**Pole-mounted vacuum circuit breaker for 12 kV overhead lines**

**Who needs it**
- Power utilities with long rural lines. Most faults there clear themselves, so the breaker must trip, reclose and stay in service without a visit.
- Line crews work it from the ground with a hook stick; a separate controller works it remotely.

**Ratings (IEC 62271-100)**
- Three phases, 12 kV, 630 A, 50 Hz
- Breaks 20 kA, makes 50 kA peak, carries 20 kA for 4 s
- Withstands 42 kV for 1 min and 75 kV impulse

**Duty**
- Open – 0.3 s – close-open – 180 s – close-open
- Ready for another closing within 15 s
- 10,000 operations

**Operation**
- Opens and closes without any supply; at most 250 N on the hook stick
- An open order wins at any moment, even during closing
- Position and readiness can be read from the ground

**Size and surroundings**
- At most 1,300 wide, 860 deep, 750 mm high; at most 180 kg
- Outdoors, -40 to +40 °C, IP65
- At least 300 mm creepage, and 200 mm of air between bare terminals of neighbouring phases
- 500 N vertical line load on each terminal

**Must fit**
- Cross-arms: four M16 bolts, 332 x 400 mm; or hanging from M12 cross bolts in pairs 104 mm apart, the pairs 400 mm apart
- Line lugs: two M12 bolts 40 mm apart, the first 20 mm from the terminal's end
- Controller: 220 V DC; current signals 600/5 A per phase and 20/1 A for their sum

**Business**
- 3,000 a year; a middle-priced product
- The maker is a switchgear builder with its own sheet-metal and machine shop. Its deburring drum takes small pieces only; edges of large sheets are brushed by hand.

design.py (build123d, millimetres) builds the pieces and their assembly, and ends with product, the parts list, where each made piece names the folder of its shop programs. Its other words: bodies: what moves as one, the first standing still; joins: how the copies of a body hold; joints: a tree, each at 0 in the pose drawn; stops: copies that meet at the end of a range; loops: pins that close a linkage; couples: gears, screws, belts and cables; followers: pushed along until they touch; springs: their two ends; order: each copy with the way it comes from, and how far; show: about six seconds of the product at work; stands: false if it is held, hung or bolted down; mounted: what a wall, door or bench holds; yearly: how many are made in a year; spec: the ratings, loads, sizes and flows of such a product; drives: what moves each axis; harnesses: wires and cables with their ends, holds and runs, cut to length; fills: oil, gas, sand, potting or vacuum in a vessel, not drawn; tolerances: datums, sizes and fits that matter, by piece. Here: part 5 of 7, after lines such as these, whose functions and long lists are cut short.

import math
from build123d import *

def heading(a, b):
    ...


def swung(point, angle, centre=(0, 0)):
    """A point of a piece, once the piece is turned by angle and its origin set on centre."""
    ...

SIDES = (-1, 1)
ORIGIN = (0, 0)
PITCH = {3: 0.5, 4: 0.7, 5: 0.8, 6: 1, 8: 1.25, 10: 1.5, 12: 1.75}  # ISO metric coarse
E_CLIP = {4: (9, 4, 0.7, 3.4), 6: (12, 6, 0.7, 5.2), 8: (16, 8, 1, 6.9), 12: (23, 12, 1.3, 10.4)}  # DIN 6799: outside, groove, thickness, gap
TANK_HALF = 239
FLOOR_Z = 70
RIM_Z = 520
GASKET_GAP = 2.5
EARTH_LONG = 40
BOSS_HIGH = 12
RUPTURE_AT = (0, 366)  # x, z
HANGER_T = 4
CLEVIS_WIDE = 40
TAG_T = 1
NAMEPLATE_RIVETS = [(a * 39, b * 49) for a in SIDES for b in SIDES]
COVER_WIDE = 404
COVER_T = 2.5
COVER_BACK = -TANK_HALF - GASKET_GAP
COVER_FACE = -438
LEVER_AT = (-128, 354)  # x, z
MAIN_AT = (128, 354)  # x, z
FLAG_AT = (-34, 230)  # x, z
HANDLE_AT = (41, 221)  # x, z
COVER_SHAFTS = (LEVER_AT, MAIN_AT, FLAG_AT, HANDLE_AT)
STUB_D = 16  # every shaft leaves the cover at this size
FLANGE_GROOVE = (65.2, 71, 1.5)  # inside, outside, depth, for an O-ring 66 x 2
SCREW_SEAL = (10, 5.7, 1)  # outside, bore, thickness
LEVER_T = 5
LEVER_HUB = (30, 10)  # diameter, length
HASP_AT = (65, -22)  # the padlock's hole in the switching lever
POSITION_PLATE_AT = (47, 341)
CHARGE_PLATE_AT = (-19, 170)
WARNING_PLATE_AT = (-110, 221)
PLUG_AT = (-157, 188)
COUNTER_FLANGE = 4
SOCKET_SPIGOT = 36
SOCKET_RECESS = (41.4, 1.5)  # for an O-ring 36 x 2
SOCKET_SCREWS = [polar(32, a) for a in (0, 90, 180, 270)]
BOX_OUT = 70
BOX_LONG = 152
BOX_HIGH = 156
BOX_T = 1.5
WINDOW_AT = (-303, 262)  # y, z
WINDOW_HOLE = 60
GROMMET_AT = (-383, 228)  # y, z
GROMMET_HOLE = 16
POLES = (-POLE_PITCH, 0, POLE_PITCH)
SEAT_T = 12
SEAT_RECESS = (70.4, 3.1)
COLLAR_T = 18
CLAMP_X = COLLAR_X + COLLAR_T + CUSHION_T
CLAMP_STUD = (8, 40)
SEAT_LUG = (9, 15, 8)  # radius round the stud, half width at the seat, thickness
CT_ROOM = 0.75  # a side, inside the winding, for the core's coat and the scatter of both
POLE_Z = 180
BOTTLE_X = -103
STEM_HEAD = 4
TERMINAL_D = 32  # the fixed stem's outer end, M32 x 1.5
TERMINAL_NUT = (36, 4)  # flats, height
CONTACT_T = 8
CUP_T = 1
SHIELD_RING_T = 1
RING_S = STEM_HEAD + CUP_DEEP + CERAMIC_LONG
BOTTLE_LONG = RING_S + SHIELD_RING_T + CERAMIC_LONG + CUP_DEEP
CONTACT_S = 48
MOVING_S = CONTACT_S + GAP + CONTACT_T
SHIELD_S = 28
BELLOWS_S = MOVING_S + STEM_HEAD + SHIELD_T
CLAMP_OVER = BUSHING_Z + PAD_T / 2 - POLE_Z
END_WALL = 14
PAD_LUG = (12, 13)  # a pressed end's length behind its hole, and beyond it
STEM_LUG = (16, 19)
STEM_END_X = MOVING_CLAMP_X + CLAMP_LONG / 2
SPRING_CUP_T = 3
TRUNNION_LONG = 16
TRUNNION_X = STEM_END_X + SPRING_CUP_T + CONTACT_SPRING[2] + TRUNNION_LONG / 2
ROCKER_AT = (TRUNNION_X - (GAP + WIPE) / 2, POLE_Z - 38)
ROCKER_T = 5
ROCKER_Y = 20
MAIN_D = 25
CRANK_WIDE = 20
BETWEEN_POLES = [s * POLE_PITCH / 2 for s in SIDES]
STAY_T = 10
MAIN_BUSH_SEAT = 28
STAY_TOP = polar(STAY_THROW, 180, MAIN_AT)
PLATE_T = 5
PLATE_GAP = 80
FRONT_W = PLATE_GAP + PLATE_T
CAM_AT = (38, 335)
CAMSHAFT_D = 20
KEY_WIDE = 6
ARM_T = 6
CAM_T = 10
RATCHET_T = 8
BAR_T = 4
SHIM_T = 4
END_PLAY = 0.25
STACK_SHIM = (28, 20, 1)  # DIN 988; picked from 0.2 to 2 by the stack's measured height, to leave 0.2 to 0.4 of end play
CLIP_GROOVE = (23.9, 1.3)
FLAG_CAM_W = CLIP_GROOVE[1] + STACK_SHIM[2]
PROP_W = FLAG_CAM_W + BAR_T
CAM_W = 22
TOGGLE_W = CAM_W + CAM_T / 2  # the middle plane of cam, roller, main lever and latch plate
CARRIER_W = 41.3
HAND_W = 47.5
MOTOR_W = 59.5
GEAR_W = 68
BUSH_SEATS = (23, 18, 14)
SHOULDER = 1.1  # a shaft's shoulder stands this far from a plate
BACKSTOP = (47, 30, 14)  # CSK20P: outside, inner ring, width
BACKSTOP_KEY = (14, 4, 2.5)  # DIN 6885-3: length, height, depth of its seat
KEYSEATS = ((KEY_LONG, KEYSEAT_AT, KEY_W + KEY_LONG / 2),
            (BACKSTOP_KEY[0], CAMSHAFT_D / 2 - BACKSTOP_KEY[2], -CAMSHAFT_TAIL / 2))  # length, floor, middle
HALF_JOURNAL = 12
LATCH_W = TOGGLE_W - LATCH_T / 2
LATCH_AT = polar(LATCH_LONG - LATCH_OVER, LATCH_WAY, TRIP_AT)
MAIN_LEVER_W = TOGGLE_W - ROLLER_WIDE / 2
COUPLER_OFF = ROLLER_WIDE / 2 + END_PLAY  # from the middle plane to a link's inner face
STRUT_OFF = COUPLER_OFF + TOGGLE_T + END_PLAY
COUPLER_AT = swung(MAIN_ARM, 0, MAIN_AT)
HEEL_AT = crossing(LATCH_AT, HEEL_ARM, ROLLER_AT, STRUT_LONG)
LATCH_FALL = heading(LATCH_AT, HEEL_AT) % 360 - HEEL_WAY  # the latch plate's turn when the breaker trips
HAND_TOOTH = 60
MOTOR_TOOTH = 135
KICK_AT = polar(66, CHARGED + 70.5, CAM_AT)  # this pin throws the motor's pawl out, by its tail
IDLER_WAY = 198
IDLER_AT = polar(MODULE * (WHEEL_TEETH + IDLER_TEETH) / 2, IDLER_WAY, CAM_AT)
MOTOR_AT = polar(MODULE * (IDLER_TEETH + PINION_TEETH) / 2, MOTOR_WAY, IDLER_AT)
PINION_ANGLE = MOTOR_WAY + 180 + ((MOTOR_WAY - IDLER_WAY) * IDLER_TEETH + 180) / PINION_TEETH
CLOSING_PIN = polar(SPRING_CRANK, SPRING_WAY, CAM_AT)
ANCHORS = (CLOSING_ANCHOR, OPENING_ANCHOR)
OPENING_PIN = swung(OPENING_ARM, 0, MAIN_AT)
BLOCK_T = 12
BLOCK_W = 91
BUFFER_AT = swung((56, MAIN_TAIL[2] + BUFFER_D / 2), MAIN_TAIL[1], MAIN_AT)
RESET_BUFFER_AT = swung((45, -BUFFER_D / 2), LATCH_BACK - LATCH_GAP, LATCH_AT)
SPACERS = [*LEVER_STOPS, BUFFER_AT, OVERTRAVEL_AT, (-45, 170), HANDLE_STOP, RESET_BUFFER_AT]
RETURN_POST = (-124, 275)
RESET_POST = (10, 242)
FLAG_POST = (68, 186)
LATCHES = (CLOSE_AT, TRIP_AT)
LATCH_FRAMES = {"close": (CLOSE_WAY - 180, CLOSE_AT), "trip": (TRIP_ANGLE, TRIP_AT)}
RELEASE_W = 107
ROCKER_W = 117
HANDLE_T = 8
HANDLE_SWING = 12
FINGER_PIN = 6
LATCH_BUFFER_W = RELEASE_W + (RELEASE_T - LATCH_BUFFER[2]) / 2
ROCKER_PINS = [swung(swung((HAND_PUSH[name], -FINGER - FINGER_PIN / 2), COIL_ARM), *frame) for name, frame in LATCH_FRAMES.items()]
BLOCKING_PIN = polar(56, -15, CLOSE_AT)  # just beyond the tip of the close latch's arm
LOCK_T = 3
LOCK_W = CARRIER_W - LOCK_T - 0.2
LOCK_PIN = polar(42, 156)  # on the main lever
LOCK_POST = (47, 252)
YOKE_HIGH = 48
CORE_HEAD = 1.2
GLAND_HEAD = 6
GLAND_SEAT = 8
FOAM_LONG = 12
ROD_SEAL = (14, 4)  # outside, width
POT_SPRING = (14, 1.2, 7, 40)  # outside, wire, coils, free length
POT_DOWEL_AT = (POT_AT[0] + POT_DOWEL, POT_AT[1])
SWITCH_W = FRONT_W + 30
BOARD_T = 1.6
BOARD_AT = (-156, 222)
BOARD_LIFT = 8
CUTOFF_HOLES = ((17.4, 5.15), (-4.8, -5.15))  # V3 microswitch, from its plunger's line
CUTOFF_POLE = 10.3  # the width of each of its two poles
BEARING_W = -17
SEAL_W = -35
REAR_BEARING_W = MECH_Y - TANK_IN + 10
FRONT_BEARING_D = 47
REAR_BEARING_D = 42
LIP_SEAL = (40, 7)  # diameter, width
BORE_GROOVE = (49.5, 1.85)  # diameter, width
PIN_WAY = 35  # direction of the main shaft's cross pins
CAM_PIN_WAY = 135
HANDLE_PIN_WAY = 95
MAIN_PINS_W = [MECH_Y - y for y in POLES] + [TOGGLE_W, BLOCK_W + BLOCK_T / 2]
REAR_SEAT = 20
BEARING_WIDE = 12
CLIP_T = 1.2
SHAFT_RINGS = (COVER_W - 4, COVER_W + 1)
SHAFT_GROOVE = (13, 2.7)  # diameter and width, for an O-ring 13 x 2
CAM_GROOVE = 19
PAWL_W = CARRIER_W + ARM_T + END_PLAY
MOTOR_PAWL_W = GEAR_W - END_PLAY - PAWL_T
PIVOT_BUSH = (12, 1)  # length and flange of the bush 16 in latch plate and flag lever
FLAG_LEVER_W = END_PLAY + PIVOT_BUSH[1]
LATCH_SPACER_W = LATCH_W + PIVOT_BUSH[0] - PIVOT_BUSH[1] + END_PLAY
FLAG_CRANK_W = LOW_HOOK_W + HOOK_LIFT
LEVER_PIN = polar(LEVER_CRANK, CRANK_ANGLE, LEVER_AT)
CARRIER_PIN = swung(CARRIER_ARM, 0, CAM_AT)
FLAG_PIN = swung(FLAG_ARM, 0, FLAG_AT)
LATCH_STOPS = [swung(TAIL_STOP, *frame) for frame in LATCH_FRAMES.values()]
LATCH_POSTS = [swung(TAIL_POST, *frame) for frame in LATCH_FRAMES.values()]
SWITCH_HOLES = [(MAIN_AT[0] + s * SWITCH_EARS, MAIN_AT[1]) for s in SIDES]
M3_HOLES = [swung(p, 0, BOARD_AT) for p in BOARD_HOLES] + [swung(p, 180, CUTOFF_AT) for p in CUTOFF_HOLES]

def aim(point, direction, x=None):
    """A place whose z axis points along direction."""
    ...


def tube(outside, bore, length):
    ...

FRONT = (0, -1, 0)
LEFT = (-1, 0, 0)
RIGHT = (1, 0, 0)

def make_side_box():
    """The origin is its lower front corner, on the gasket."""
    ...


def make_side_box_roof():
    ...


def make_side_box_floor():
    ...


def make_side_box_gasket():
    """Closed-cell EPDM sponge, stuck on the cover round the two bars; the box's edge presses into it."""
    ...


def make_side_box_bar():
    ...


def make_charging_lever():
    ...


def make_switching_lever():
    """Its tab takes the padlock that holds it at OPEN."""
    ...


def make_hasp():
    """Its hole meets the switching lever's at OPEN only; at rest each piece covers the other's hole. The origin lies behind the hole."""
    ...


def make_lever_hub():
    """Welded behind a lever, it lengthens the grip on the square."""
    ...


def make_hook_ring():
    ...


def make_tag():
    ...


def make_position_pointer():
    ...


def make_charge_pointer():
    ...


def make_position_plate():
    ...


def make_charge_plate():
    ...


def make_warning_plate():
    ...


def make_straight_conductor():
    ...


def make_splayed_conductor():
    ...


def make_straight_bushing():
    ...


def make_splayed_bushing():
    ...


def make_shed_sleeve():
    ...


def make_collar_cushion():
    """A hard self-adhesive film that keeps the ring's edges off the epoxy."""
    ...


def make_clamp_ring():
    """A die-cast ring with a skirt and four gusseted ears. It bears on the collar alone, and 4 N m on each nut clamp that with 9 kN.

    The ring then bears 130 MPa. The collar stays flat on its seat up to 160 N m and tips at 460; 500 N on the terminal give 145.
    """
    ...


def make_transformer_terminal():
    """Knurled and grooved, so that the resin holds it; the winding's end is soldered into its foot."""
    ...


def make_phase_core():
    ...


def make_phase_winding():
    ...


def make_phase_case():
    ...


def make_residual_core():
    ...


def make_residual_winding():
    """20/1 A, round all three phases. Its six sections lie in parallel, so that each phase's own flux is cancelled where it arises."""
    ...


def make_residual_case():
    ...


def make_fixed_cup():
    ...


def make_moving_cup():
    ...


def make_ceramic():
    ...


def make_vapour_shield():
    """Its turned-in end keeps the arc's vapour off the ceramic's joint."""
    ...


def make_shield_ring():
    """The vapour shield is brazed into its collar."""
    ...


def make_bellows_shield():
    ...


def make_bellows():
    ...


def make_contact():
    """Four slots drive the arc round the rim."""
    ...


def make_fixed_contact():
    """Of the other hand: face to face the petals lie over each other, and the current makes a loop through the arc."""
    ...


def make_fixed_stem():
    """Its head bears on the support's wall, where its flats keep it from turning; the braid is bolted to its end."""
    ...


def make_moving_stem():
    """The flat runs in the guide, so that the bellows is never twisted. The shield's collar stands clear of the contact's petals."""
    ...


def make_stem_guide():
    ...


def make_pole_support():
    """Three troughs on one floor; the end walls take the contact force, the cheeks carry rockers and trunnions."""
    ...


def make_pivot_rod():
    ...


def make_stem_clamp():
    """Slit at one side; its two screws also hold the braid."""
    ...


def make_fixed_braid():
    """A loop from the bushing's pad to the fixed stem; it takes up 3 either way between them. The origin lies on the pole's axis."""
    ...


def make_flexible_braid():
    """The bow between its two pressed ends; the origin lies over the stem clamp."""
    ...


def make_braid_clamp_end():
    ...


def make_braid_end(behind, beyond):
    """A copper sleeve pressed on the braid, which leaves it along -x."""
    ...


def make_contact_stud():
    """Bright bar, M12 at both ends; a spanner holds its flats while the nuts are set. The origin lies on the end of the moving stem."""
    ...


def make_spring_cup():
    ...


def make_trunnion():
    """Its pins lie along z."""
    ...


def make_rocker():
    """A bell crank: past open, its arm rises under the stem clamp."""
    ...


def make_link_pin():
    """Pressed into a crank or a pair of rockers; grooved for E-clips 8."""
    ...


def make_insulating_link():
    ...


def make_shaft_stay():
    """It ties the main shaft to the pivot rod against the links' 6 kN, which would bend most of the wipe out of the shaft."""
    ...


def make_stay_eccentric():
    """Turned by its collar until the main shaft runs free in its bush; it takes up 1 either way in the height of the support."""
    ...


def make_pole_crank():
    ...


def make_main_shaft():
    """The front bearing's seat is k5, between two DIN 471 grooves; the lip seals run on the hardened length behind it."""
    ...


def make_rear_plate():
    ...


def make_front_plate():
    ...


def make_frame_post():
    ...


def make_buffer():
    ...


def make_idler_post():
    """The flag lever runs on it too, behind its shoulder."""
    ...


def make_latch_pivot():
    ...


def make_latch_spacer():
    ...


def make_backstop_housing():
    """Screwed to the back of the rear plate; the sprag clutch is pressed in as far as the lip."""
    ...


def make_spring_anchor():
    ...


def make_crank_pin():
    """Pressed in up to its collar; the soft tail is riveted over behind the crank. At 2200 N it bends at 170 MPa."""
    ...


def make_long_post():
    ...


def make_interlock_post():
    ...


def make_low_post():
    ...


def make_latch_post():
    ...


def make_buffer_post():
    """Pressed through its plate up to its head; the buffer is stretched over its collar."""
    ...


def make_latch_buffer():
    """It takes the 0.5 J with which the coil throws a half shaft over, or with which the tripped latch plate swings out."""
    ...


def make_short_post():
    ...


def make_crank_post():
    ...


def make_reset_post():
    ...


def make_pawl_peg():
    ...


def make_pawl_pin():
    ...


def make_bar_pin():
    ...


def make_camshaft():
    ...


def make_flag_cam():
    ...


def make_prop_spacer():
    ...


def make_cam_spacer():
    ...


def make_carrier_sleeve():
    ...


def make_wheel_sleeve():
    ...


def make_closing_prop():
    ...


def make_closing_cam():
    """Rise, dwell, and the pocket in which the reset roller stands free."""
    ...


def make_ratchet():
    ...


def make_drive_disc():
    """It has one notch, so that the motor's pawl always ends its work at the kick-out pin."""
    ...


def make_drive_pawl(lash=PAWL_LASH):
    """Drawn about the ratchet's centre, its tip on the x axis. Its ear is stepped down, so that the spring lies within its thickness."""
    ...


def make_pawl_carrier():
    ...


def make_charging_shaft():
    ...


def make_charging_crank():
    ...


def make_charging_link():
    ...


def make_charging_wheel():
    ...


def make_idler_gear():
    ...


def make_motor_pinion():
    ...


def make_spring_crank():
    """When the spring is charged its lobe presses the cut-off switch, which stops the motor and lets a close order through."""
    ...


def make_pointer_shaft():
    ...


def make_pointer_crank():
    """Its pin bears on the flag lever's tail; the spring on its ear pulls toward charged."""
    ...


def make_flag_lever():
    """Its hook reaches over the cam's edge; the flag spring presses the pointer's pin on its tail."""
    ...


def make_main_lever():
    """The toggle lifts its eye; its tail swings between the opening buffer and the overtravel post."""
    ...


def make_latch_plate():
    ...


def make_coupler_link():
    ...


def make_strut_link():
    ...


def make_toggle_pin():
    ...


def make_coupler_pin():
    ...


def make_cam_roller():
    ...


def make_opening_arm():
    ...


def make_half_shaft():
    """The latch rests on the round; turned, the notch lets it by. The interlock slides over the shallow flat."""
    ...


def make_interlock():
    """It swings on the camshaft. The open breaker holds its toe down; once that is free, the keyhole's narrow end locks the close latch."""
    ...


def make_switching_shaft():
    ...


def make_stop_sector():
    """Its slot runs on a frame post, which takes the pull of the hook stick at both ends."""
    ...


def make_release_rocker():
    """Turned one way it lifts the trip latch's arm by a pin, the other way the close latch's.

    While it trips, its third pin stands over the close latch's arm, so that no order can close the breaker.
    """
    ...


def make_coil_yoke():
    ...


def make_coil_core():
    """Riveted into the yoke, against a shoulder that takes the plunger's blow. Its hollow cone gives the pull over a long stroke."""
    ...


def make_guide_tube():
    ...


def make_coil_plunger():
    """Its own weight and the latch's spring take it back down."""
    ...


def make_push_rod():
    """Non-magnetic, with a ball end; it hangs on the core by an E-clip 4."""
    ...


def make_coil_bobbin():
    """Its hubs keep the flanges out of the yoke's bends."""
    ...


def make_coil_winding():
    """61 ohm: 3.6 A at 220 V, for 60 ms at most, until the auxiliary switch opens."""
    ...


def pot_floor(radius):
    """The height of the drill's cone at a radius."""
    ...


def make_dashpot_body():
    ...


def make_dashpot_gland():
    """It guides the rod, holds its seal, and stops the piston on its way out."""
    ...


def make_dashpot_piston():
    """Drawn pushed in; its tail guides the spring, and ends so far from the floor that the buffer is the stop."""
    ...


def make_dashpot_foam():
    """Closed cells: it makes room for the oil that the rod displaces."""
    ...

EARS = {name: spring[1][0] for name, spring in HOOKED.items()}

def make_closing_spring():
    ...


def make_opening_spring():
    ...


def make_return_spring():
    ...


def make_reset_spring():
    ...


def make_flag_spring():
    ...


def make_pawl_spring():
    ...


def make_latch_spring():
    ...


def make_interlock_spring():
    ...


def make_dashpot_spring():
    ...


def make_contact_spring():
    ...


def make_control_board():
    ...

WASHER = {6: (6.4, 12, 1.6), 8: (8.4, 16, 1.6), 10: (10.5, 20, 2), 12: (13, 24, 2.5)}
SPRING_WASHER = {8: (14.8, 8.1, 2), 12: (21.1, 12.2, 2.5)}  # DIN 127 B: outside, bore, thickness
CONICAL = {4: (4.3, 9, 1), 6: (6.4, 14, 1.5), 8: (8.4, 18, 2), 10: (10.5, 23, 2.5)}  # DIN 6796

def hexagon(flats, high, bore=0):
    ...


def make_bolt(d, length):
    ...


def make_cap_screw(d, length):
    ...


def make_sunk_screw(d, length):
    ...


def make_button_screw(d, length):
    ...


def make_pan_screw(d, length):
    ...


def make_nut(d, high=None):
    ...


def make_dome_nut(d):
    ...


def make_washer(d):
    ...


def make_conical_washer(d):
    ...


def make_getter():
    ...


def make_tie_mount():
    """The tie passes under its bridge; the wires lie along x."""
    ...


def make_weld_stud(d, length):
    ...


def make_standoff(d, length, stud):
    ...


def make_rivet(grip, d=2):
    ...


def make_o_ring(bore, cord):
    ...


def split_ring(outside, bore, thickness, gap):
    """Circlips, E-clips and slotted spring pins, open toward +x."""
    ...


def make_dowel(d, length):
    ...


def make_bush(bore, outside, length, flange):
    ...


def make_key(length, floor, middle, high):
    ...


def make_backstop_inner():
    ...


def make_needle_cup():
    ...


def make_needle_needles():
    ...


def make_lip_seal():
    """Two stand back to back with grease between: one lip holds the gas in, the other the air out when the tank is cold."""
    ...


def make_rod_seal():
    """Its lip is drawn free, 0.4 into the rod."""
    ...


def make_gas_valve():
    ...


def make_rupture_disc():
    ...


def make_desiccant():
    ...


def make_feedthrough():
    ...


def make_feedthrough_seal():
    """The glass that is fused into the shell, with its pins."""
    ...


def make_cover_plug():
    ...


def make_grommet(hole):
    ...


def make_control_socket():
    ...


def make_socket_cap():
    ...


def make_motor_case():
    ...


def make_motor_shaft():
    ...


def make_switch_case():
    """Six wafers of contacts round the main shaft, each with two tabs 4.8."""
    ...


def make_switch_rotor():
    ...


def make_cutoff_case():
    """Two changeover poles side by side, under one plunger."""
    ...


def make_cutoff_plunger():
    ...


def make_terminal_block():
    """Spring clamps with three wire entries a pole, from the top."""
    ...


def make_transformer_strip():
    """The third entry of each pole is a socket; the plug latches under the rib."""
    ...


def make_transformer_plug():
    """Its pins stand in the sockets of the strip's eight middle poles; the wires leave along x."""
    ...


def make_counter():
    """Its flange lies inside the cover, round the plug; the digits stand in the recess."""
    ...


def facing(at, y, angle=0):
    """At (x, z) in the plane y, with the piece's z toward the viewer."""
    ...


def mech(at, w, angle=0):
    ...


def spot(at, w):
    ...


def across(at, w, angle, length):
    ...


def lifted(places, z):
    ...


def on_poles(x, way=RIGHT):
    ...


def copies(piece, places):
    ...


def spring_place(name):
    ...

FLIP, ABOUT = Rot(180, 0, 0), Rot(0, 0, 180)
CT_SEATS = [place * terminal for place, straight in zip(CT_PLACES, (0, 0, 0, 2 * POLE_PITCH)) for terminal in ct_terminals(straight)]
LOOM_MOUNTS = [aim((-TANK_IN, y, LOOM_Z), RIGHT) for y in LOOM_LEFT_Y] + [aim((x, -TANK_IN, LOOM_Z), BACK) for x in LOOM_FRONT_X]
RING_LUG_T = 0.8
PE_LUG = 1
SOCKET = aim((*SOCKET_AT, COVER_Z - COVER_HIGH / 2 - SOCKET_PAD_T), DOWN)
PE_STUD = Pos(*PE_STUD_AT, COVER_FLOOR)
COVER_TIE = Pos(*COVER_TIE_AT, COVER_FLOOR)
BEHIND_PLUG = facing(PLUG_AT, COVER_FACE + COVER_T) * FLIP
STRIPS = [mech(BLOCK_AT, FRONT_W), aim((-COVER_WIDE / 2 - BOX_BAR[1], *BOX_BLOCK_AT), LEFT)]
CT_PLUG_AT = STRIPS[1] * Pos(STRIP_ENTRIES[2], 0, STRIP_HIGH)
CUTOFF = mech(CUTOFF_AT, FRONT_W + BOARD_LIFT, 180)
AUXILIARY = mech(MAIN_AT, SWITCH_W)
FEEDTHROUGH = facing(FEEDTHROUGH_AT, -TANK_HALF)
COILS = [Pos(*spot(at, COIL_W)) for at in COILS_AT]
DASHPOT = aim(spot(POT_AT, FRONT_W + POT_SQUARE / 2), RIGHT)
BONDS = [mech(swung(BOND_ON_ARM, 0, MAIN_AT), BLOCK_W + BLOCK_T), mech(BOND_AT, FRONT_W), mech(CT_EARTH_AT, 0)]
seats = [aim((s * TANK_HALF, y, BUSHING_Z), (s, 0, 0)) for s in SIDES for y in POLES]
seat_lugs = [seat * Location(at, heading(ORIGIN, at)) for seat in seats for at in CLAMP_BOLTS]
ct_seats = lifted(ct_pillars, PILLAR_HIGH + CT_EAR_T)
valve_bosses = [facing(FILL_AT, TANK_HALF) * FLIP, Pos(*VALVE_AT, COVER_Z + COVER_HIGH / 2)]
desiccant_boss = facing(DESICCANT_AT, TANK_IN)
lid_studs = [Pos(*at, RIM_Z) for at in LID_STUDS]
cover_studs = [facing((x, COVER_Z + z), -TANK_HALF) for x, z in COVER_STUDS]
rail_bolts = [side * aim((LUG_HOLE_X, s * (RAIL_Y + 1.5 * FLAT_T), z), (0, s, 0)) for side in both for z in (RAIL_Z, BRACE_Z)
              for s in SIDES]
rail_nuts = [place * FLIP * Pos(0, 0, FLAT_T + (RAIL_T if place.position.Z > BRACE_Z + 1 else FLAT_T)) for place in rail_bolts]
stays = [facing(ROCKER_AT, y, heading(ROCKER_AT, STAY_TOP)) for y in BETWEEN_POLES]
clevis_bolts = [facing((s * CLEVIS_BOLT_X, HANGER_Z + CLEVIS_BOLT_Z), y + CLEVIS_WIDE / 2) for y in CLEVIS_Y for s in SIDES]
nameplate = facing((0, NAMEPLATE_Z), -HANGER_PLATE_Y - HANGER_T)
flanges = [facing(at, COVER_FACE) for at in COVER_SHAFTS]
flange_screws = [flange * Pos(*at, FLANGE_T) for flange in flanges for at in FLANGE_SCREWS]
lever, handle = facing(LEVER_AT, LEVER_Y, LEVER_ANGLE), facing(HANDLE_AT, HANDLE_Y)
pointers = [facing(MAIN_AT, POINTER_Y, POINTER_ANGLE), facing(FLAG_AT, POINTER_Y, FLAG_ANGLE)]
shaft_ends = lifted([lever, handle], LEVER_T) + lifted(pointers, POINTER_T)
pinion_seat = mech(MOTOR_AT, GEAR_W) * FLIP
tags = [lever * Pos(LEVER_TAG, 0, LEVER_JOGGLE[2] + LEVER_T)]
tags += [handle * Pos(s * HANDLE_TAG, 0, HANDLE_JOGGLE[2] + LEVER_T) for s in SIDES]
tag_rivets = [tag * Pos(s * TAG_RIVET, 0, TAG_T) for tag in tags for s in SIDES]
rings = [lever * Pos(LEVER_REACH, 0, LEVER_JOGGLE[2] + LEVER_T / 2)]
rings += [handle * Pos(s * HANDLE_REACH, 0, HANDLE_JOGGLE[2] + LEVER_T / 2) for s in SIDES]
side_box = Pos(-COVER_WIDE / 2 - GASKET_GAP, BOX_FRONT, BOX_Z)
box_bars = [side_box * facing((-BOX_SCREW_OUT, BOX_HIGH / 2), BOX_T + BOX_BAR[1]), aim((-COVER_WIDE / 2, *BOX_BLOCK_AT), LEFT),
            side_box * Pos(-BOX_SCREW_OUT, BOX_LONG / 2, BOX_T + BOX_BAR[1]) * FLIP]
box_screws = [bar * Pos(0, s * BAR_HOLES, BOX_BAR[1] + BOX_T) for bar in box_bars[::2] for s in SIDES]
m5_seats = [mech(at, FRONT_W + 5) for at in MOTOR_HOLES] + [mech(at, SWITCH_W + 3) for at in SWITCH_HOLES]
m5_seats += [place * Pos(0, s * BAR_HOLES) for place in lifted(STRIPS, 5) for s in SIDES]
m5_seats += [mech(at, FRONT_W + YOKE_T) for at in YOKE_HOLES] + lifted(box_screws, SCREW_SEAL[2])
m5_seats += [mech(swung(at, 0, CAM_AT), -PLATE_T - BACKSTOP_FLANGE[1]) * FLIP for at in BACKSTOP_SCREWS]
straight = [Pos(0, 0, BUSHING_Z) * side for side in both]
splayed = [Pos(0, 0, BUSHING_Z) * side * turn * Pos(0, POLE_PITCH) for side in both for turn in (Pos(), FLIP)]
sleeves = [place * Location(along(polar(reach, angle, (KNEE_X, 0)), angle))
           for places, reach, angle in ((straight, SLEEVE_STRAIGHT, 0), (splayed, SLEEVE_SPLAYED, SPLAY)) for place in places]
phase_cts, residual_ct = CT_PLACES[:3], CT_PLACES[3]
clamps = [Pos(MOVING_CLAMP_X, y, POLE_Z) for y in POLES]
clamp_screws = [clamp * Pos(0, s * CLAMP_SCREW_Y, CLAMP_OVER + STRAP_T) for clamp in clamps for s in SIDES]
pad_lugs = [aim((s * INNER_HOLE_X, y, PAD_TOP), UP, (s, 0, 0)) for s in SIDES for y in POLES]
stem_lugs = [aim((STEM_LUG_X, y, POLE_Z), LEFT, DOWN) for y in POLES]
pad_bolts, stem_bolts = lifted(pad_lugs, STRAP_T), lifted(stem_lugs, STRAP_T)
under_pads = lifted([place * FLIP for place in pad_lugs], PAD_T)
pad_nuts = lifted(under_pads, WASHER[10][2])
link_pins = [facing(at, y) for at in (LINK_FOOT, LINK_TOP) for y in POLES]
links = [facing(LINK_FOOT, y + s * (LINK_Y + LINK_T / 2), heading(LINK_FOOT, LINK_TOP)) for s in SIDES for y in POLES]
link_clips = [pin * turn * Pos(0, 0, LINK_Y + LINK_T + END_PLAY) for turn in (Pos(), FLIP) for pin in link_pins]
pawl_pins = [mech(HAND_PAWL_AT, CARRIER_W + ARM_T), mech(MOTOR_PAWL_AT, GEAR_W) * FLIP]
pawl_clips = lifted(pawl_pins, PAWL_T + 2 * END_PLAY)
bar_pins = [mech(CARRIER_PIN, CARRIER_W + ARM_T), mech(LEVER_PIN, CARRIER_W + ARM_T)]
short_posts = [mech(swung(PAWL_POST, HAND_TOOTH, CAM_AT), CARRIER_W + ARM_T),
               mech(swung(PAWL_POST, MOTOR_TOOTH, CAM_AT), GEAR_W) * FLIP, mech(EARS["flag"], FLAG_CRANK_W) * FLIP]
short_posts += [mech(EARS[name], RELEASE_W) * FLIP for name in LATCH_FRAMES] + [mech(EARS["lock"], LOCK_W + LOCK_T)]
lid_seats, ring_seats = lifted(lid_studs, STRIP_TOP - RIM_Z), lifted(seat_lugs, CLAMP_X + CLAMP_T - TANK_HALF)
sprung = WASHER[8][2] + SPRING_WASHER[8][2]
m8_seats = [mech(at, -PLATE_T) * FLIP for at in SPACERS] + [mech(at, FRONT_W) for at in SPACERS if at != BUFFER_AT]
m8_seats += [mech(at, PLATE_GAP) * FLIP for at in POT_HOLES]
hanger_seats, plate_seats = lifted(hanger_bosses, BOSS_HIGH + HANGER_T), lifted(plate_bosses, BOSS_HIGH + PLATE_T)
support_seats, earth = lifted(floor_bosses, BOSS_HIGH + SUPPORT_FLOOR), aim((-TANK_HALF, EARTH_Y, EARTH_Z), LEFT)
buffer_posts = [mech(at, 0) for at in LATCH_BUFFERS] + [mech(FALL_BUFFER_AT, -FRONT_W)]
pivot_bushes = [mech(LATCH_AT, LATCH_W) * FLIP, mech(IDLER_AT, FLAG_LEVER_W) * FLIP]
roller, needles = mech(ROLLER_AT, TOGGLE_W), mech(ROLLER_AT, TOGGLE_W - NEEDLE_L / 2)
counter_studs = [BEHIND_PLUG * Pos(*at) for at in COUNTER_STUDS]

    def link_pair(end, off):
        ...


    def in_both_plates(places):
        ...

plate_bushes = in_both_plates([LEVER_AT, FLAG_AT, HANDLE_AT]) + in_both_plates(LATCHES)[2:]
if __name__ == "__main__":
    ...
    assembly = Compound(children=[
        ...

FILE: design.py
        SOCKET * Pos(0, 0, -SOCKET_RECESS[1] / 2) * make_o_ring(SOCKET_SPIGOT, 2),  # Socket O-ring-1
        side_box * make_side_box(),  # Side box-1
        side_box * Pos(0, 0, BOX_HIGH) * make_side_box_roof(),  # Side box roof-1
        side_box * Pos((BOX_T - BOX_OUT) / 2, BOX_LONG / 2) * make_side_box_floor(),  # Side box floor-1
        *copies(make_side_box_bar(), box_bars),  # Side box bar
        side_box * aim((GASKET_GAP / 2, BOX_LONG / 2, BOX_HIGH / 2), RIGHT) * make_side_box_gasket(),  # Side box gasket-1
        lever * make_charging_lever(),  # Charging lever-1
        handle * make_switching_lever(),  # Switching lever-1
        *copies(make_lever_hub(), lifted([lever, handle], -LEVER_HUB[1])),  # Lever hub
        *copies(make_hook_ring(), rings),  # Hook ring
        tags[0] * make_tag(),  # Charge tag-1
        tags[1] * make_tag(),  # Open tag-1
        tags[2] * make_tag(),  # Close tag-1
        pointers[0] * make_position_pointer(),  # Position pointer-1
        pointers[1] * make_charge_pointer(),  # Charge pointer-1
        facing(POSITION_PLATE_AT, COVER_FACE) * make_position_plate(),  # Position plate-1
        facing(CHARGE_PLATE_AT, COVER_FACE) * make_charge_plate(),  # Charge plate-1
        facing(WARNING_PLATE_AT, COVER_FACE) * make_warning_plate(),  # Warning plate-1
        facing(swung(HASP_AT, HANDLE_SWING, HANDLE_AT), COVER_FACE) * make_hasp(),  # Hasp-1
        *copies(make_straight_conductor(), straight),  # Straight conductor
        *copies(make_splayed_conductor(), splayed),  # Splayed conductor
        *copies(make_straight_bushing(), straight),  # Straight bushing
        *copies(make_splayed_bushing(), splayed),  # Splayed bushing
        *copies(make_shed_sleeve(), sleeves),  # Shed sleeve
        *copies(make_collar_cushion(), lifted(seats, SEAT_T + COLLAR_T)),  # Collar cushion
        *copies(make_clamp_ring(), lifted(seats, CLAMP_X - TANK_HALF)),  # Clamp ring
        *copies(make_phase_core(), lifted(phase_cts, -CT_ROOM)),  # Phase core
        *copies(make_phase_winding(), phase_cts),  # Phase winding
        *copies(make_phase_case(), phase_cts),  # Phase case
        residual_ct * Pos(0, 0, -CT_ROOM) * make_residual_core(),  # Residual core-1
        residual_ct * make_residual_winding(),  # Residual winding-1
        residual_ct * make_residual_case(),  # Residual case-1
        *copies(make_transformer_terminal(), CT_SEATS),  # Transformer terminal
        *copies(make_conical_washer(4), lifted(CT_SEATS + BONDS, RING_LUG_T) + lifted(counter_studs, COUNTER_FLANGE)),  # Conical washer M4
        *copies(make_bolt(4, 8), lifted(CT_SEATS + BONDS, RING_LUG_T + CONICAL[4][2])),  # Bolt M4x8
        *copies(make_tie_mount(), LOOM_MOUNTS + [COVER_TIE]),  # Tie mount
        Pos() * make_pole_support(),  # Pole support-1
        facing(ROCKER_AT, 0) * make_pivot_rod(),  # Pivot rod-1
        *copies(make_fixed_stem(), on_poles(BOTTLE_X)),  # Fixed stem
        *copies(make_moving_stem(), on_poles(BOTTLE_X)),  # Moving stem
        *copies(make_fixed_cup(), on_poles(BOTTLE_X + STEM_HEAD)),  # Fixed cup
        *copies(make_moving_cup(), on_poles(BOTTLE_X + BOTTLE_LONG, LEFT)),  # Moving cup
        *copies(make_ceramic(), on_poles(BOTTLE_X + RING_S, LEFT) + on_poles(BOTTLE_X + RING_S + SHIELD_RING_T)),  # Ceramic
        *copies(make_shield_ring(), on_poles(BOTTLE_X + RING_S)),  # Shield ring
        *copies(make_vapour_shield(), on_poles(BOTTLE_X + SHIELD_S)),  # Vapour shield
        *copies(make_getter(), on_poles(BOTTLE_X + STEM_HEAD + CUP_T)),  # Getter
        *copies(make_contact(), on_poles(BOTTLE_X + MOVING_S, LEFT)),  # Contact
        *copies(make_fixed_contact(), on_poles(BOTTLE_X + CONTACT_S - CONTACT_T)),  # Fixed contact
        *copies(make_bellows_shield(), on_poles(BOTTLE_X + MOVING_S + STEM_HEAD)),  # Bellows shield
        *copies(make_bellows(), on_poles(BOTTLE_X + BELLOWS_S)),  # Bellows
        *copies(make_stem_guide(), on_poles(BOTTLE_X + BOTTLE_LONG)),  # Stem guide
        *copies(make_stem_clamp(), clamps),  # Stem clamp
        *copies(hexagon(*TERMINAL_NUT, TERMINAL_D), on_poles(BOTTLE_X - END_WALL, LEFT)),  # Stem nut
        *copies(make_fixed_braid(), [Pos(0, y, POLE_Z) for y in POLES]),  # Fixed braid
        *copies(make_braid_end(*STEM_LUG), stem_lugs),  # Braid stem end
        *copies(make_braid_end(*PAD_LUG), pad_lugs[:3]),  # Braid pad end
        *copies(make_flexible_braid(), lifted(clamps, CLAMP_OVER)),  # Flexible braid
        *copies(make_braid_clamp_end(), lifted(clamps, CLAMP_OVER)),  # Braid moving end
        *copies(make_braid_end(*PAD_LUG), pad_lugs[3:]),  # Braid fixed end
        *copies(make_contact_stud(), on_poles(STEM_END_X)),  # Contact stud
        *copies(make_spring_cup(), on_poles(STEM_END_X)),  # Spring cup
        *copies(make_contact_spring(), on_poles(STEM_END_X + SPRING_CUP_T)),  # Contact spring
        *copies(make_trunnion(), [facing((TRUNNION_X, POLE_Z), y) for y in POLES]),  # Trunnion
        *copies(make_rocker(), [facing(ROCKER_AT, y + s * (ROCKER_Y + ROCKER_T / 2)) for s in SIDES for y in POLES]),  # Rocker
        *copies(make_link_pin(), link_pins),  # Link pin
        *copies(make_insulating_link(), links),  # Insulating link
        *copies(make_shaft_stay(), stays),  # Shaft stay
        *copies(make_stay_eccentric(), [facing(STAY_TOP, y - STAY_T / 2) for y in BETWEEN_POLES]),  # Stay eccentric
        *copies(make_pole_crank(), [facing(MAIN_AT, y + CRANK_WIDE / 2) for y in POLES]),  # Pole crank
        mech(MAIN_AT, 0) * make_main_shaft(),  # Main shaft-1
        mech(ORIGIN, -PLATE_T) * make_rear_plate(),  # Rear plate-1
        mech(ORIGIN, PLATE_GAP) * make_front_plate(),  # Front plate-1
        *copies(make_frame_post(), [mech(at, 0) for at in SPACERS]),  # Frame post
        *copies(make_buffer(), [mech(at, 0) for at in (BUFFER_AT, RESET_BUFFER_AT)]),  # Buffer
        mech(IDLER_AT, 0) * make_idler_post(),  # Idler post-1
        mech(LATCH_AT, 0) * make_latch_pivot(),  # Latch pivot-1
        mech(LATCH_AT, LATCH_SPACER_W) * make_latch_spacer(),  # Latch spacer-1
        mech(CAM_AT, 0) * make_backstop_housing(),  # Backstop housing-1
        *copies(make_spring_anchor(), [mech(at, 0) for at in ANCHORS]),  # Spring anchor
        *copies(make_crank_pin(), [mech(at, 0) for at in (CLOSING_PIN, OPENING_PIN)]),  # Crank pin
        mech(RETURN_POST, 0) * make_long_post(),  # Long post-1
        *copies(make_low_post(), [mech(at, 0) for at in (RESET_POST, FLAG_POST)]),  # Low post
        mech(LOCK_POST, 0) * make_interlock_post(),  # Interlock post-1
        *copies(make_latch_post(), [mech(at, 0) for at in LATCH_POSTS]),  # Latch post
        *copies(make_buffer_post(), buffer_posts),  # Buffer post
        *copies(make_latch_buffer(), lifted(buffer_posts, LATCH_BUFFER_W)),  # Latch buffer
        *copies(make_short_post(), short_posts),  # Short post
        mech(EARS["return"], 0) * make_crank_post(),  # Crank post-1
        mech(EARS["reset"], LATCH_W) * FLIP * make_reset_post(),  # Reset post-1
        *copies(make_pawl_peg(), [mech(EARS["hand"], PAWL_W), mech(EARS["motor"], MOTOR_PAWL_W)]),  # Pawl peg
        *copies(make_pawl_pin(), pawl_pins),  # Pawl pin
        *copies(make_bar_pin(), bar_pins),  # Bar pin
        mech(CAM_AT, 0) * make_camshaft(),  # Camshaft-1
        mech(CAM_AT, CLIP_GROOVE[1]) * tube(*STACK_SHIM),  # Stack shim-1
        mech(CAM_AT, FLAG_CAM_W) * make_flag_cam(),  # Flag cam-1
        mech(CAM_AT, PROP_W) * make_closing_prop(),  # Closing prop-1
        mech(CAM_AT, PROP_W + ARM_T) * make_prop_spacer(),  # Prop spacer-1
        mech(CAM_AT, MOTOR_W - SHIM_T) * make_cam_spacer(),  # Cam spacer-1
        mech(CAM_AT, CAM_W) * make_closing_cam(),  # Closing cam-1
        mech(CAM_AT, CAM_W + CAM_T) * make_carrier_sleeve(),  # Carrier sleeve-1
        mech(CAM_AT, HAND_W) * make_ratchet(),  # Ratchet-1
        mech(CAM_AT, MOTOR_W) * make_drive_disc(),  # Drive disc-1
        mech(CAM_AT, MOTOR_W + RATCHET_T) * make_wheel_sleeve(),  # Wheel sleeve-1
        mech(CAM_AT, BLOCK_W) * make_spring_crank(),  # Spring crank-1
        mech(CAM_AT, CARRIER_W) * make_pawl_carrier(),  # Pawl carrier-1
        *copies(make_drive_pawl(), [mech(CAM_AT, PAWL_W, HAND_TOOTH), mech(CAM_AT, MOTOR_PAWL_W, MOTOR_TOOTH)]),  # Drive pawl
        mech(LEVER_AT, 0) * make_charging_shaft(),  # Charging shaft-1
        mech(LEVER_AT, CARRIER_W) * make_charging_crank(),  # Charging crank-1
        mech(LEVER_PIN, PAWL_W + BAR_T / 2, heading(LEVER_PIN, CARRIER_PIN)) * make_charging_link(),  # Charging link-1
        mech(CAM_AT, GEAR_W) * make_charging_wheel(),  # Charging wheel-1
        mech(IDLER_AT, GEAR_W, IDLER_WAY) * make_idler_gear(),  # Idler gear-1
        mech(MOTOR_AT, GEAR_W, PINION_ANGLE) * make_motor_pinion(),  # Motor pinion-1
        mech(FLAG_AT, 0) * make_pointer_shaft(),  # Pointer shaft-1
        mech(FLAG_AT, FLAG_CRANK_W) * make_pointer_crank(),  # Pointer crank-1
        mech(IDLER_AT, FLAG_LEVER_W) * make_flag_lever(),  # Flag lever-1
        mech(MAIN_AT, MAIN_LEVER_W) * make_main_lever(),  # Main lever-1
        mech(LATCH_AT, LATCH_W, LATCH_FALL) * make_latch_plate(),  # Latch plate-1
        *copies(make_coupler_link(), link_pair(COUPLER_AT, COUPLER_OFF)),  # Coupler link
        *copies(make_strut_link(), link_pair(HEEL_AT, STRUT_OFF)),  # Strut link
        *copies(make_toggle_pin(), [roller, mech(HEEL_AT, TOGGLE_W)]),  # Toggle pin
        mech(COUPLER_AT, TOGGLE_W) * make_coupler_pin(),  # Coupler pin-1
        roller * make_cam_roller(),  # Cam roller-1
        mech(MAIN_AT, BLOCK_W) * make_opening_arm(),  # Opening arm-1
        *copies(make_half_shaft(), [mech(at, 0, way) for way, at in LATCH_FRAMES.values()]),  # Half shaft
        mech(CAM_AT, LOCK_W) * make_interlock(),  # Interlock-1
        mech(HANDLE_AT, 0) * make_switching_shaft(),  # Switching shaft-1
        mech(HANDLE_AT, CARRIER_W) * make_stop_sector(),  # Stop sector-1
        mech(HANDLE_AT, ROCKER_W) * make_release_rocker(),  # Release rocker-1
        *copies(make_coil_yoke(), COILS),  # Coil yoke
        *copies(make_coil_core(), COILS),  # Coil core
        *copies(make_guide_tube(), COILS),  # Guide tube
        *copies(make_coil_bobbin(), COILS),  # Coil bobbin
        *copies(make_coil_winding(), COILS),  # Coil winding
        *copies(make_coil_plunger(), COILS),  # Coil plunger
        *copies(make_push_rod(), COILS),  # Push rod
        DASHPOT * make_dashpot_body(),  # Dashpot body-1
        DASHPOT * make_dashpot_gland(),  # Dashpot gland-1

        DASHPOT * make_dashpot_piston(),  # Dashpot piston-1
        DASHPOT * Pos(0, 0, -GLAND_SEAT - FOAM_LONG) * make_dashpot_foam(),  # Dashpot foam-1
        DASHPOT * Pos(0, 0, pot_floor(POT_SPRING[0] / 2)) * make_dashpot_spring(),  # Dashpot spring-1
        DASHPOT * Pos(0, 0, GLAND_HEAD - ROD_SEAL[1]) * make_rod_seal(),  # Rod seal-1
        spring_place("closing") * make_closing_spring(),  # Closing spring-1
        spring_place("opening") * make_opening_spring(),  # Opening spring-1
        spring_place("return") * make_return_spring(),  # Return spring-1
        spring_place("reset") * make_reset_spring(),  # Reset spring-1
        spring_place("flag") * make_flag_spring(),  # Flag spring-1
        *copies(make_pawl_spring(), [spring_place("hand"), spring_place("motor")]),  # Pawl spring
        *copies(make_latch_spring(), [spring_place("close"), spring_place("trip")]),  # Latch spring
        spring_place("lock") * make_interlock_spring(),  # Interlock spring-1
        mech(BOARD_AT, FRONT_W + BOARD_LIFT) * make_control_board(),  # Control board-1
        mech(MOTOR_AT, FRONT_W) * make_motor_case(),  # Motor case-1
        mech(MOTOR_AT, GEAR_W, PINION_ANGLE) * make_motor_shaft(),  # Motor shaft-1
        AUXILIARY * make_switch_case(),  # Auxiliary switch case-1
        AUXILIARY * make_switch_rotor(),  # Auxiliary switch rotor-1
        CUTOFF * make_cutoff_case(),  # Cut-off switch body-1
        CUTOFF * make_cutoff_plunger(),  # Cut-off switch plunger-1
        STRIPS[0] * make_terminal_block(),  # Terminal block-1
        STRIPS[1] * make_transformer_strip(),  # Transformer strip-1
        CT_PLUG_AT * make_transformer_plug(),  # Transformer plug-1
        BEHIND_PLUG * make_counter(),  # Counter-1
        SOCKET * make_control_socket(),  # Control socket-1
        SOCKET * make_socket_cap(),  # Socket cap-1
        FEEDTHROUGH * make_feedthrough(),  # Feedthrough-1
        FEEDTHROUGH * make_feedthrough_seal(),  # Feedthrough seal-1
        *copies(make_gas_valve(), lifted(valve_bosses, BOSS_HIGH)),  # Gas valve
        facing(RUPTURE_AT, TANK_HALF) * FLIP * make_rupture_disc(),  # Rupture disc-1
        desiccant_boss * Pos(0, 0, BOSS_HIGH) * make_desiccant(),  # Desiccant-1
        facing(PLUG_AT, COVER_FACE) * make_cover_plug(),  # Cover plug-1
        aim((-COVER_WIDE / 2, *GROMMET_AT), LEFT) * make_grommet(GROMMET_HOLE),  # Grommet-1
        aim((-COVER_WIDE / 2, *WINDOW_AT), LEFT) * make_grommet(WINDOW_HOLE),  # Window grommet-1
        mech(MAIN_AT, BEARING_W) * tube(FRONT_BEARING_D, 32.2, BEARING_WIDE),  # Front bearing outer-1
        mech(MAIN_AT, BEARING_W) * tube(32, MAIN_D, BEARING_WIDE),  # Front bearing inner-1
        mech(MAIN_AT, REAR_BEARING_W) * tube(REAR_BEARING_D, 27.2, BEARING_WIDE),  # Rear bearing outer-1
        mech(MAIN_AT, REAR_BEARING_W) * tube(27, REAR_SEAT, BEARING_WIDE),  # Rear bearing inner-1
        mech(CAM_AT, -BACKSTOP[2]) * tube(BACKSTOP[0], BACKSTOP[1] + 0.2, BACKSTOP[2]),  # Backstop outer-1
        mech(CAM_AT, -BACKSTOP[2]) * make_backstop_inner(),  # Backstop inner-1
        needles * make_needle_cup(),  # Needle cup-1
        needles * make_needle_needles(),  # Needle cage-1
        *copies(make_lip_seal(), [mech(MAIN_AT, SEAL_W + LIP_SEAL[1]) * turn for turn in (FLIP, Pos())]),  # Lip seal
        mech(MAIN_AT, BEARING_W + BEARING_WIDE) * split_ring(BORE_GROOVE[0], 41, 1.75, 8),  # Bore circlip-1
        mech(CAM_AT, CLIP_GROOVE[1] - CLIP_T) * split_ring(24.2, CAM_GROOVE, CLIP_T, 3),  # Shaft circlip-1
        *copies(split_ring(30, CLIP_GROOVE[0], CLIP_T, 3), [mech(MAIN_AT, w) for w in (BEARING_W - CLIP_T, BEARING_W + BEARING_WIDE)]),  # Bearing circlip
        *copies(make_bush(MAIN_D, MAIN_BUSH_SEAT, 11.5, 35), [facing(MAIN_AT, y - STAY_T / 2) for y in BETWEEN_POLES] + in_both_plates([MAIN_AT])[1:]),  # Bush 25
        mech(CAM_AT, PLATE_GAP) * FLIP * make_bush(CAMSHAFT_D, BUSH_SEATS[0], 11.5, 30),  # Bush 20-1
        *copies(make_bush(STUB_D, BUSH_SEATS[1], PIVOT_BUSH[0], 24), plate_bushes + pivot_bushes),  # Bush 16
        *copies(make_bush(HALF_JOURNAL, BUSH_SEATS[2], 7, 20), in_both_plates(LATCHES)[:2] + [mech(IDLER_AT, GEAR_W) * FLIP]),  # Bush 12
        mech(CAM_AT, 0) * make_key(*KEYSEATS[0], KEY_WIDE),  # Key-1
        mech(CAM_AT, 0) * make_key(*KEYSEATS[1], BACKSTOP_KEY[1]),  # Backstop key-1
        mech(swung(LOCK_PIN, 0, MAIN_AT), LOCK_W + LOCK_T - 0.5) * FLIP * make_dowel(FINGER_PIN, 16),  # Interlock pin-1
        mech(FLAG_PIN, FLAG_LEVER_W) * make_dowel(FINGER_PIN, 16),  # Flag pin-1
        *copies(make_dowel(FINGER_PIN, 35), [mech(at, PLATE_GAP) for at in LATCH_STOPS]),  # Stop pin
        mech(KICK_AT, FRONT_W) * FLIP * make_dowel(FINGER_PIN, 24),  # Kick-out pin-1
        mech(POT_DOWEL_AT, PLATE_GAP) * make_dowel(FINGER_PIN, 16),  # Dashpot dowel-1
        *copies(make_dowel(FINGER_PIN, 18), [mech(at, RELEASE_W) for at in (*ROCKER_PINS, BLOCKING_PIN)]),  # Lever pin
        *copies(split_ring(8, 5, 40, 1), [across(MAIN_AT, w, PIN_WAY, 40) for w in MAIN_PINS_W]),  # Cross pin 8
        across(CAM_AT, BLOCK_W + BLOCK_T / 2, CAM_PIN_WAY, 40) * split_ring(6, 3.6, 40, 0.7),  # Cross pin 6-1
        across(HANDLE_AT, ROCKER_W + HANDLE_T / 2, HANDLE_PIN_WAY, 24) * split_ring(4, 2.4, 24, 0.5),  # Cross pin 4-1
        *copies(split_ring(*E_CLIP[12]), [mech(at, PLATE_GAP - SHOULDER - E_CLIP[12][2], 90) for at in LATCHES]),  # E-clip 12
        *copies(split_ring(*E_CLIP[4]), lifted(COILS, YOKE_HIGH + CORE_HEAD)),  # E-clip 4
        *copies(split_ring(*E_CLIP[8]), link_clips),  # E-clip 8
        *copies(split_ring(*E_CLIP[6]), pawl_clips + lifted(bar_pins, BAR_T + 2 * END_PLAY)),  # E-clip 6
        *copies(make_o_ring(62, 4), lifted(seats, SEAT_T - SEAT_RECESS[1] / 2)),  # Bushing O-ring
        *copies(make_o_ring(66, 2), lifted(flanges, FLANGE_GROOVE[2] / 2)),  # Flange O-ring
        *copies(tube(*SCREW_SEAL), flange_screws + box_screws),  # Screw seal
        *copies(make_o_ring(SHAFT_GROOVE[0], 2), [mech(at, w) for at in COVER_SHAFTS for w in SHAFT_RINGS]),  # Shaft O-ring
        *copies(make_weld_stud(8, 30), lid_studs),  # Lid stud
        *copies(make_weld_stud(*CLAMP_STUD), lifted(seat_lugs, SEAT_LUG[2])),  # Clamp stud
        *copies(make_weld_stud(6, 16), cover_studs + [PE_STUD]),  # Cover stud
        *copies(make_weld_stud(4, 10), counter_studs),  # Counter stud
        *copies(make_washer(6), lifted(cover_studs, GASKET_GAP + COVER_T)),  # Washer M6
        *copies(make_washer(8), lid_seats + rail_bolts + ct_seats),  # Washer M8
        *copies(split_ring(*SPRING_WASHER[8], 1), lifted(lid_seats, WASHER[8][2])),  # Spring washer M8
        earth * Pos(0, 0, EARTH_LONG + WASHER[12][2]) * split_ring(*SPRING_WASHER[12], 1),  # Spring washer M12-1
        *copies(make_washer(10), hanger_seats + support_seats + pad_bolts + under_pads),  # Washer M10
        *copies(make_washer(12), lifted(clevis_bolts, CLEVIS_WIDE) + lifted([earth], EARTH_LONG)),  # Washer M12
        *copies(make_conical_washer(6), shaft_ends + lifted([PE_STUD], PE_LUG + RING_LUG_T) + [pinion_seat]),  # Conical washer M6
        *copies(make_conical_washer(8), clamp_screws + ring_seats),  # Conical washer M8
        *copies(make_conical_washer(10), pad_nuts + stem_bolts),  # Conical washer M10
        *copies(make_nut(4), lifted(counter_studs, COUNTER_FLANGE + CONICAL[4][2])),  # Nut M4
        *copies(make_nut(6), lifted(cover_studs, GASKET_GAP + COVER_T + WASHER[6][2]) + lifted([PE_STUD], PE_LUG + RING_LUG_T + CONICAL[6][2])),  # Nut M6
        *copies(make_nut(8), lifted(lid_seats, sprung) + rail_nuts + lifted(ring_seats, CONICAL[8][2])),  # Nut M8
        *copies(make_dome_nut(10), lifted(pad_nuts, CONICAL[10][2])),  # Dome nut
        *copies(make_nut(12), lifted(clevis_bolts, CLEVIS_WIDE + WASHER[12][2])),  # Nut M12
        *copies(make_nut(12, 6), on_poles(TRUNNION_X + TRUNNION_LONG / 2) + on_poles(TRUNNION_X + TRUNNION_LONG / 2 + 6)),  # Adjusting nut
        *copies(make_bolt(6, 12), lifted(shaft_ends + [pinion_seat], CONICAL[6][2])),  # Bolt M6x12
        *copies(make_bolt(8, 16), m8_seats),  # Bolt M8x16
        mech(BUFFER_AT, FRONT_W) * make_sunk_screw(8, 16),  # Sunk screw-1
        *copies(make_bolt(8, 20), lifted(rail_bolts + ct_seats, WASHER[8][2])),  # Bolt M8x20
        *copies(make_bolt(10, 16), lifted(hanger_seats, WASHER[10][2]) + plate_seats),  # Bolt M10x16
        *copies(make_bolt(10, 35), lifted(stem_bolts, CONICAL[10][2])),  # Bolt M10x35
        *copies(make_button_screw(10, 30), lifted(pad_bolts, WASHER[10][2])),  # Pad screw
        *copies(make_bolt(12, 60), [place * FLIP for place in clevis_bolts]),  # Hanger bolt
        earth * Pos(0, 0, EARTH_LONG + WASHER[12][2] + SPRING_WASHER[12][2]) * make_bolt(12, 25),  # Earth bolt-1
        *copies(make_cap_screw(8, 45), lifted(clamp_screws, CONICAL[8][2])),  # Clamp screw
        *copies(make_cap_screw(10, 25), lifted(support_seats, WASHER[10][2])),  # Support screw
        *copies(make_pan_screw(5, 14), lifted(flange_screws, SCREW_SEAL[2])),  # Screw M5x14
        *copies(make_pan_screw(5, 10), m5_seats),  # Screw M5x10
        *copies(make_pan_screw(4, 8), [SOCKET * Pos(*at, 3) for at in SOCKET_SCREWS]),  # Screw M4x8
        *copies(make_pan_screw(3, 6), [mech(at, FRONT_W + BOARD_LIFT + BOARD_T) for at in M3_HOLES[:4]]),  # Screw M3x6
        *copies(make_pan_screw(3, 25), [CUTOFF * Pos(*at, 2 * CUTOFF_POLE) for at in CUTOFF_HOLES]),  # Screw M3x25
        *copies(make_standoff(3, BOARD_LIFT, 6), [mech(at, FRONT_W) for at in M3_HOLES]),  # Standoff M3
        *copies(make_standoff(5, SWITCH_W - FRONT_W, 6), [mech(at, FRONT_W) for at in SWITCH_HOLES]),  # Standoff M5
        *copies(make_rivet(LEVER_T + TAG_T), tag_rivets),  # Rivet
        *copies(make_rivet(HANGER_T + TAG_T), [nameplate * Pos(*at, TAG_T) for at in NAMEPLATE_RIVETS]),  # Nameplate rivet
    ])


# ---------------------------------------------------------------- product
def some(name, *numbers):
    return [f"{name}-{n}" for n in numbers]


def run(name, first, last):
    return some(name, *range(first, last + 1))


def ones(*names):
    return [f"{name}-1" for name in names]


def made(material, finish, *names):
    return {name: {"folder": name.lower().replace(" ", "_"), "material": material, "finish": finish} for name in names}


def unit(bought, material, finish, grams, *threads):
    return {"bought": bought, "material": material, "finish": finish, "grams": grams, **({"threads": list(threads)} if threads else {})}


def thread(male, d, start, end, pitch=None):
    return {"male": male, "d": d, "pitch": pitch or PITCH[d], "from": [0, 0, start], "to": [0, 0, end]}


def joined(kind, base, *others):
    return [[base, other, kind] for other in others]


def paired(kind, first, second):
    return [[a, b, kind] for a, b in zip(first, second, strict=True)]


def hinge(name, on, at, w, swing=None, **more):
    """A hinge toward the viewer; it moves the body of its own name."""
    return {"name": name, "type": "hinge", "on": on, "moves": name, "at": spot(at, w), "axis": FRONT, **({"range": swing} if swing else {}),
            **more}


def slide(name, on, at, axis, travel, **more):
    return {"name": name, "type": "slide", "on": on, "moves": name, "at": at, "axis": axis, "range": [0, travel], **more}


def put(way, travel, *lots):
    """One step for each lot: a copy, or copies that don't touch."""
    return [{"put": [lot] if isinstance(lot, str) else lot, "from": way, "travel": travel} for lot in lots]


def lowered(aside, *lots):
    """Down through the open top of the tank, then across by the moves given from its place outward."""
    return [{"put": lot, "path": [*aside, [0, 0, RIM_Z - FLOOR_Z]]} for lot in lots]


def into_cover(*names):
    """Through the cover's open back, then down to its floor."""
    return [{"put": [name], "path": [[0, 0, 20], [0, COVER_BACK - COVER_FACE, 0]]} for name in names]


def formed(how, *lots):
    return [{"put": [lot] if isinstance(lot, str) else lot, "in_place": how} for lot in lots]


def group(name, base, *steps):
    return [{"group": name, "steps": [{"put": [base]}, *steps]}]


def point(place, *local):
    return [round(v, 2) for v in (place * Pos(*local)).position]
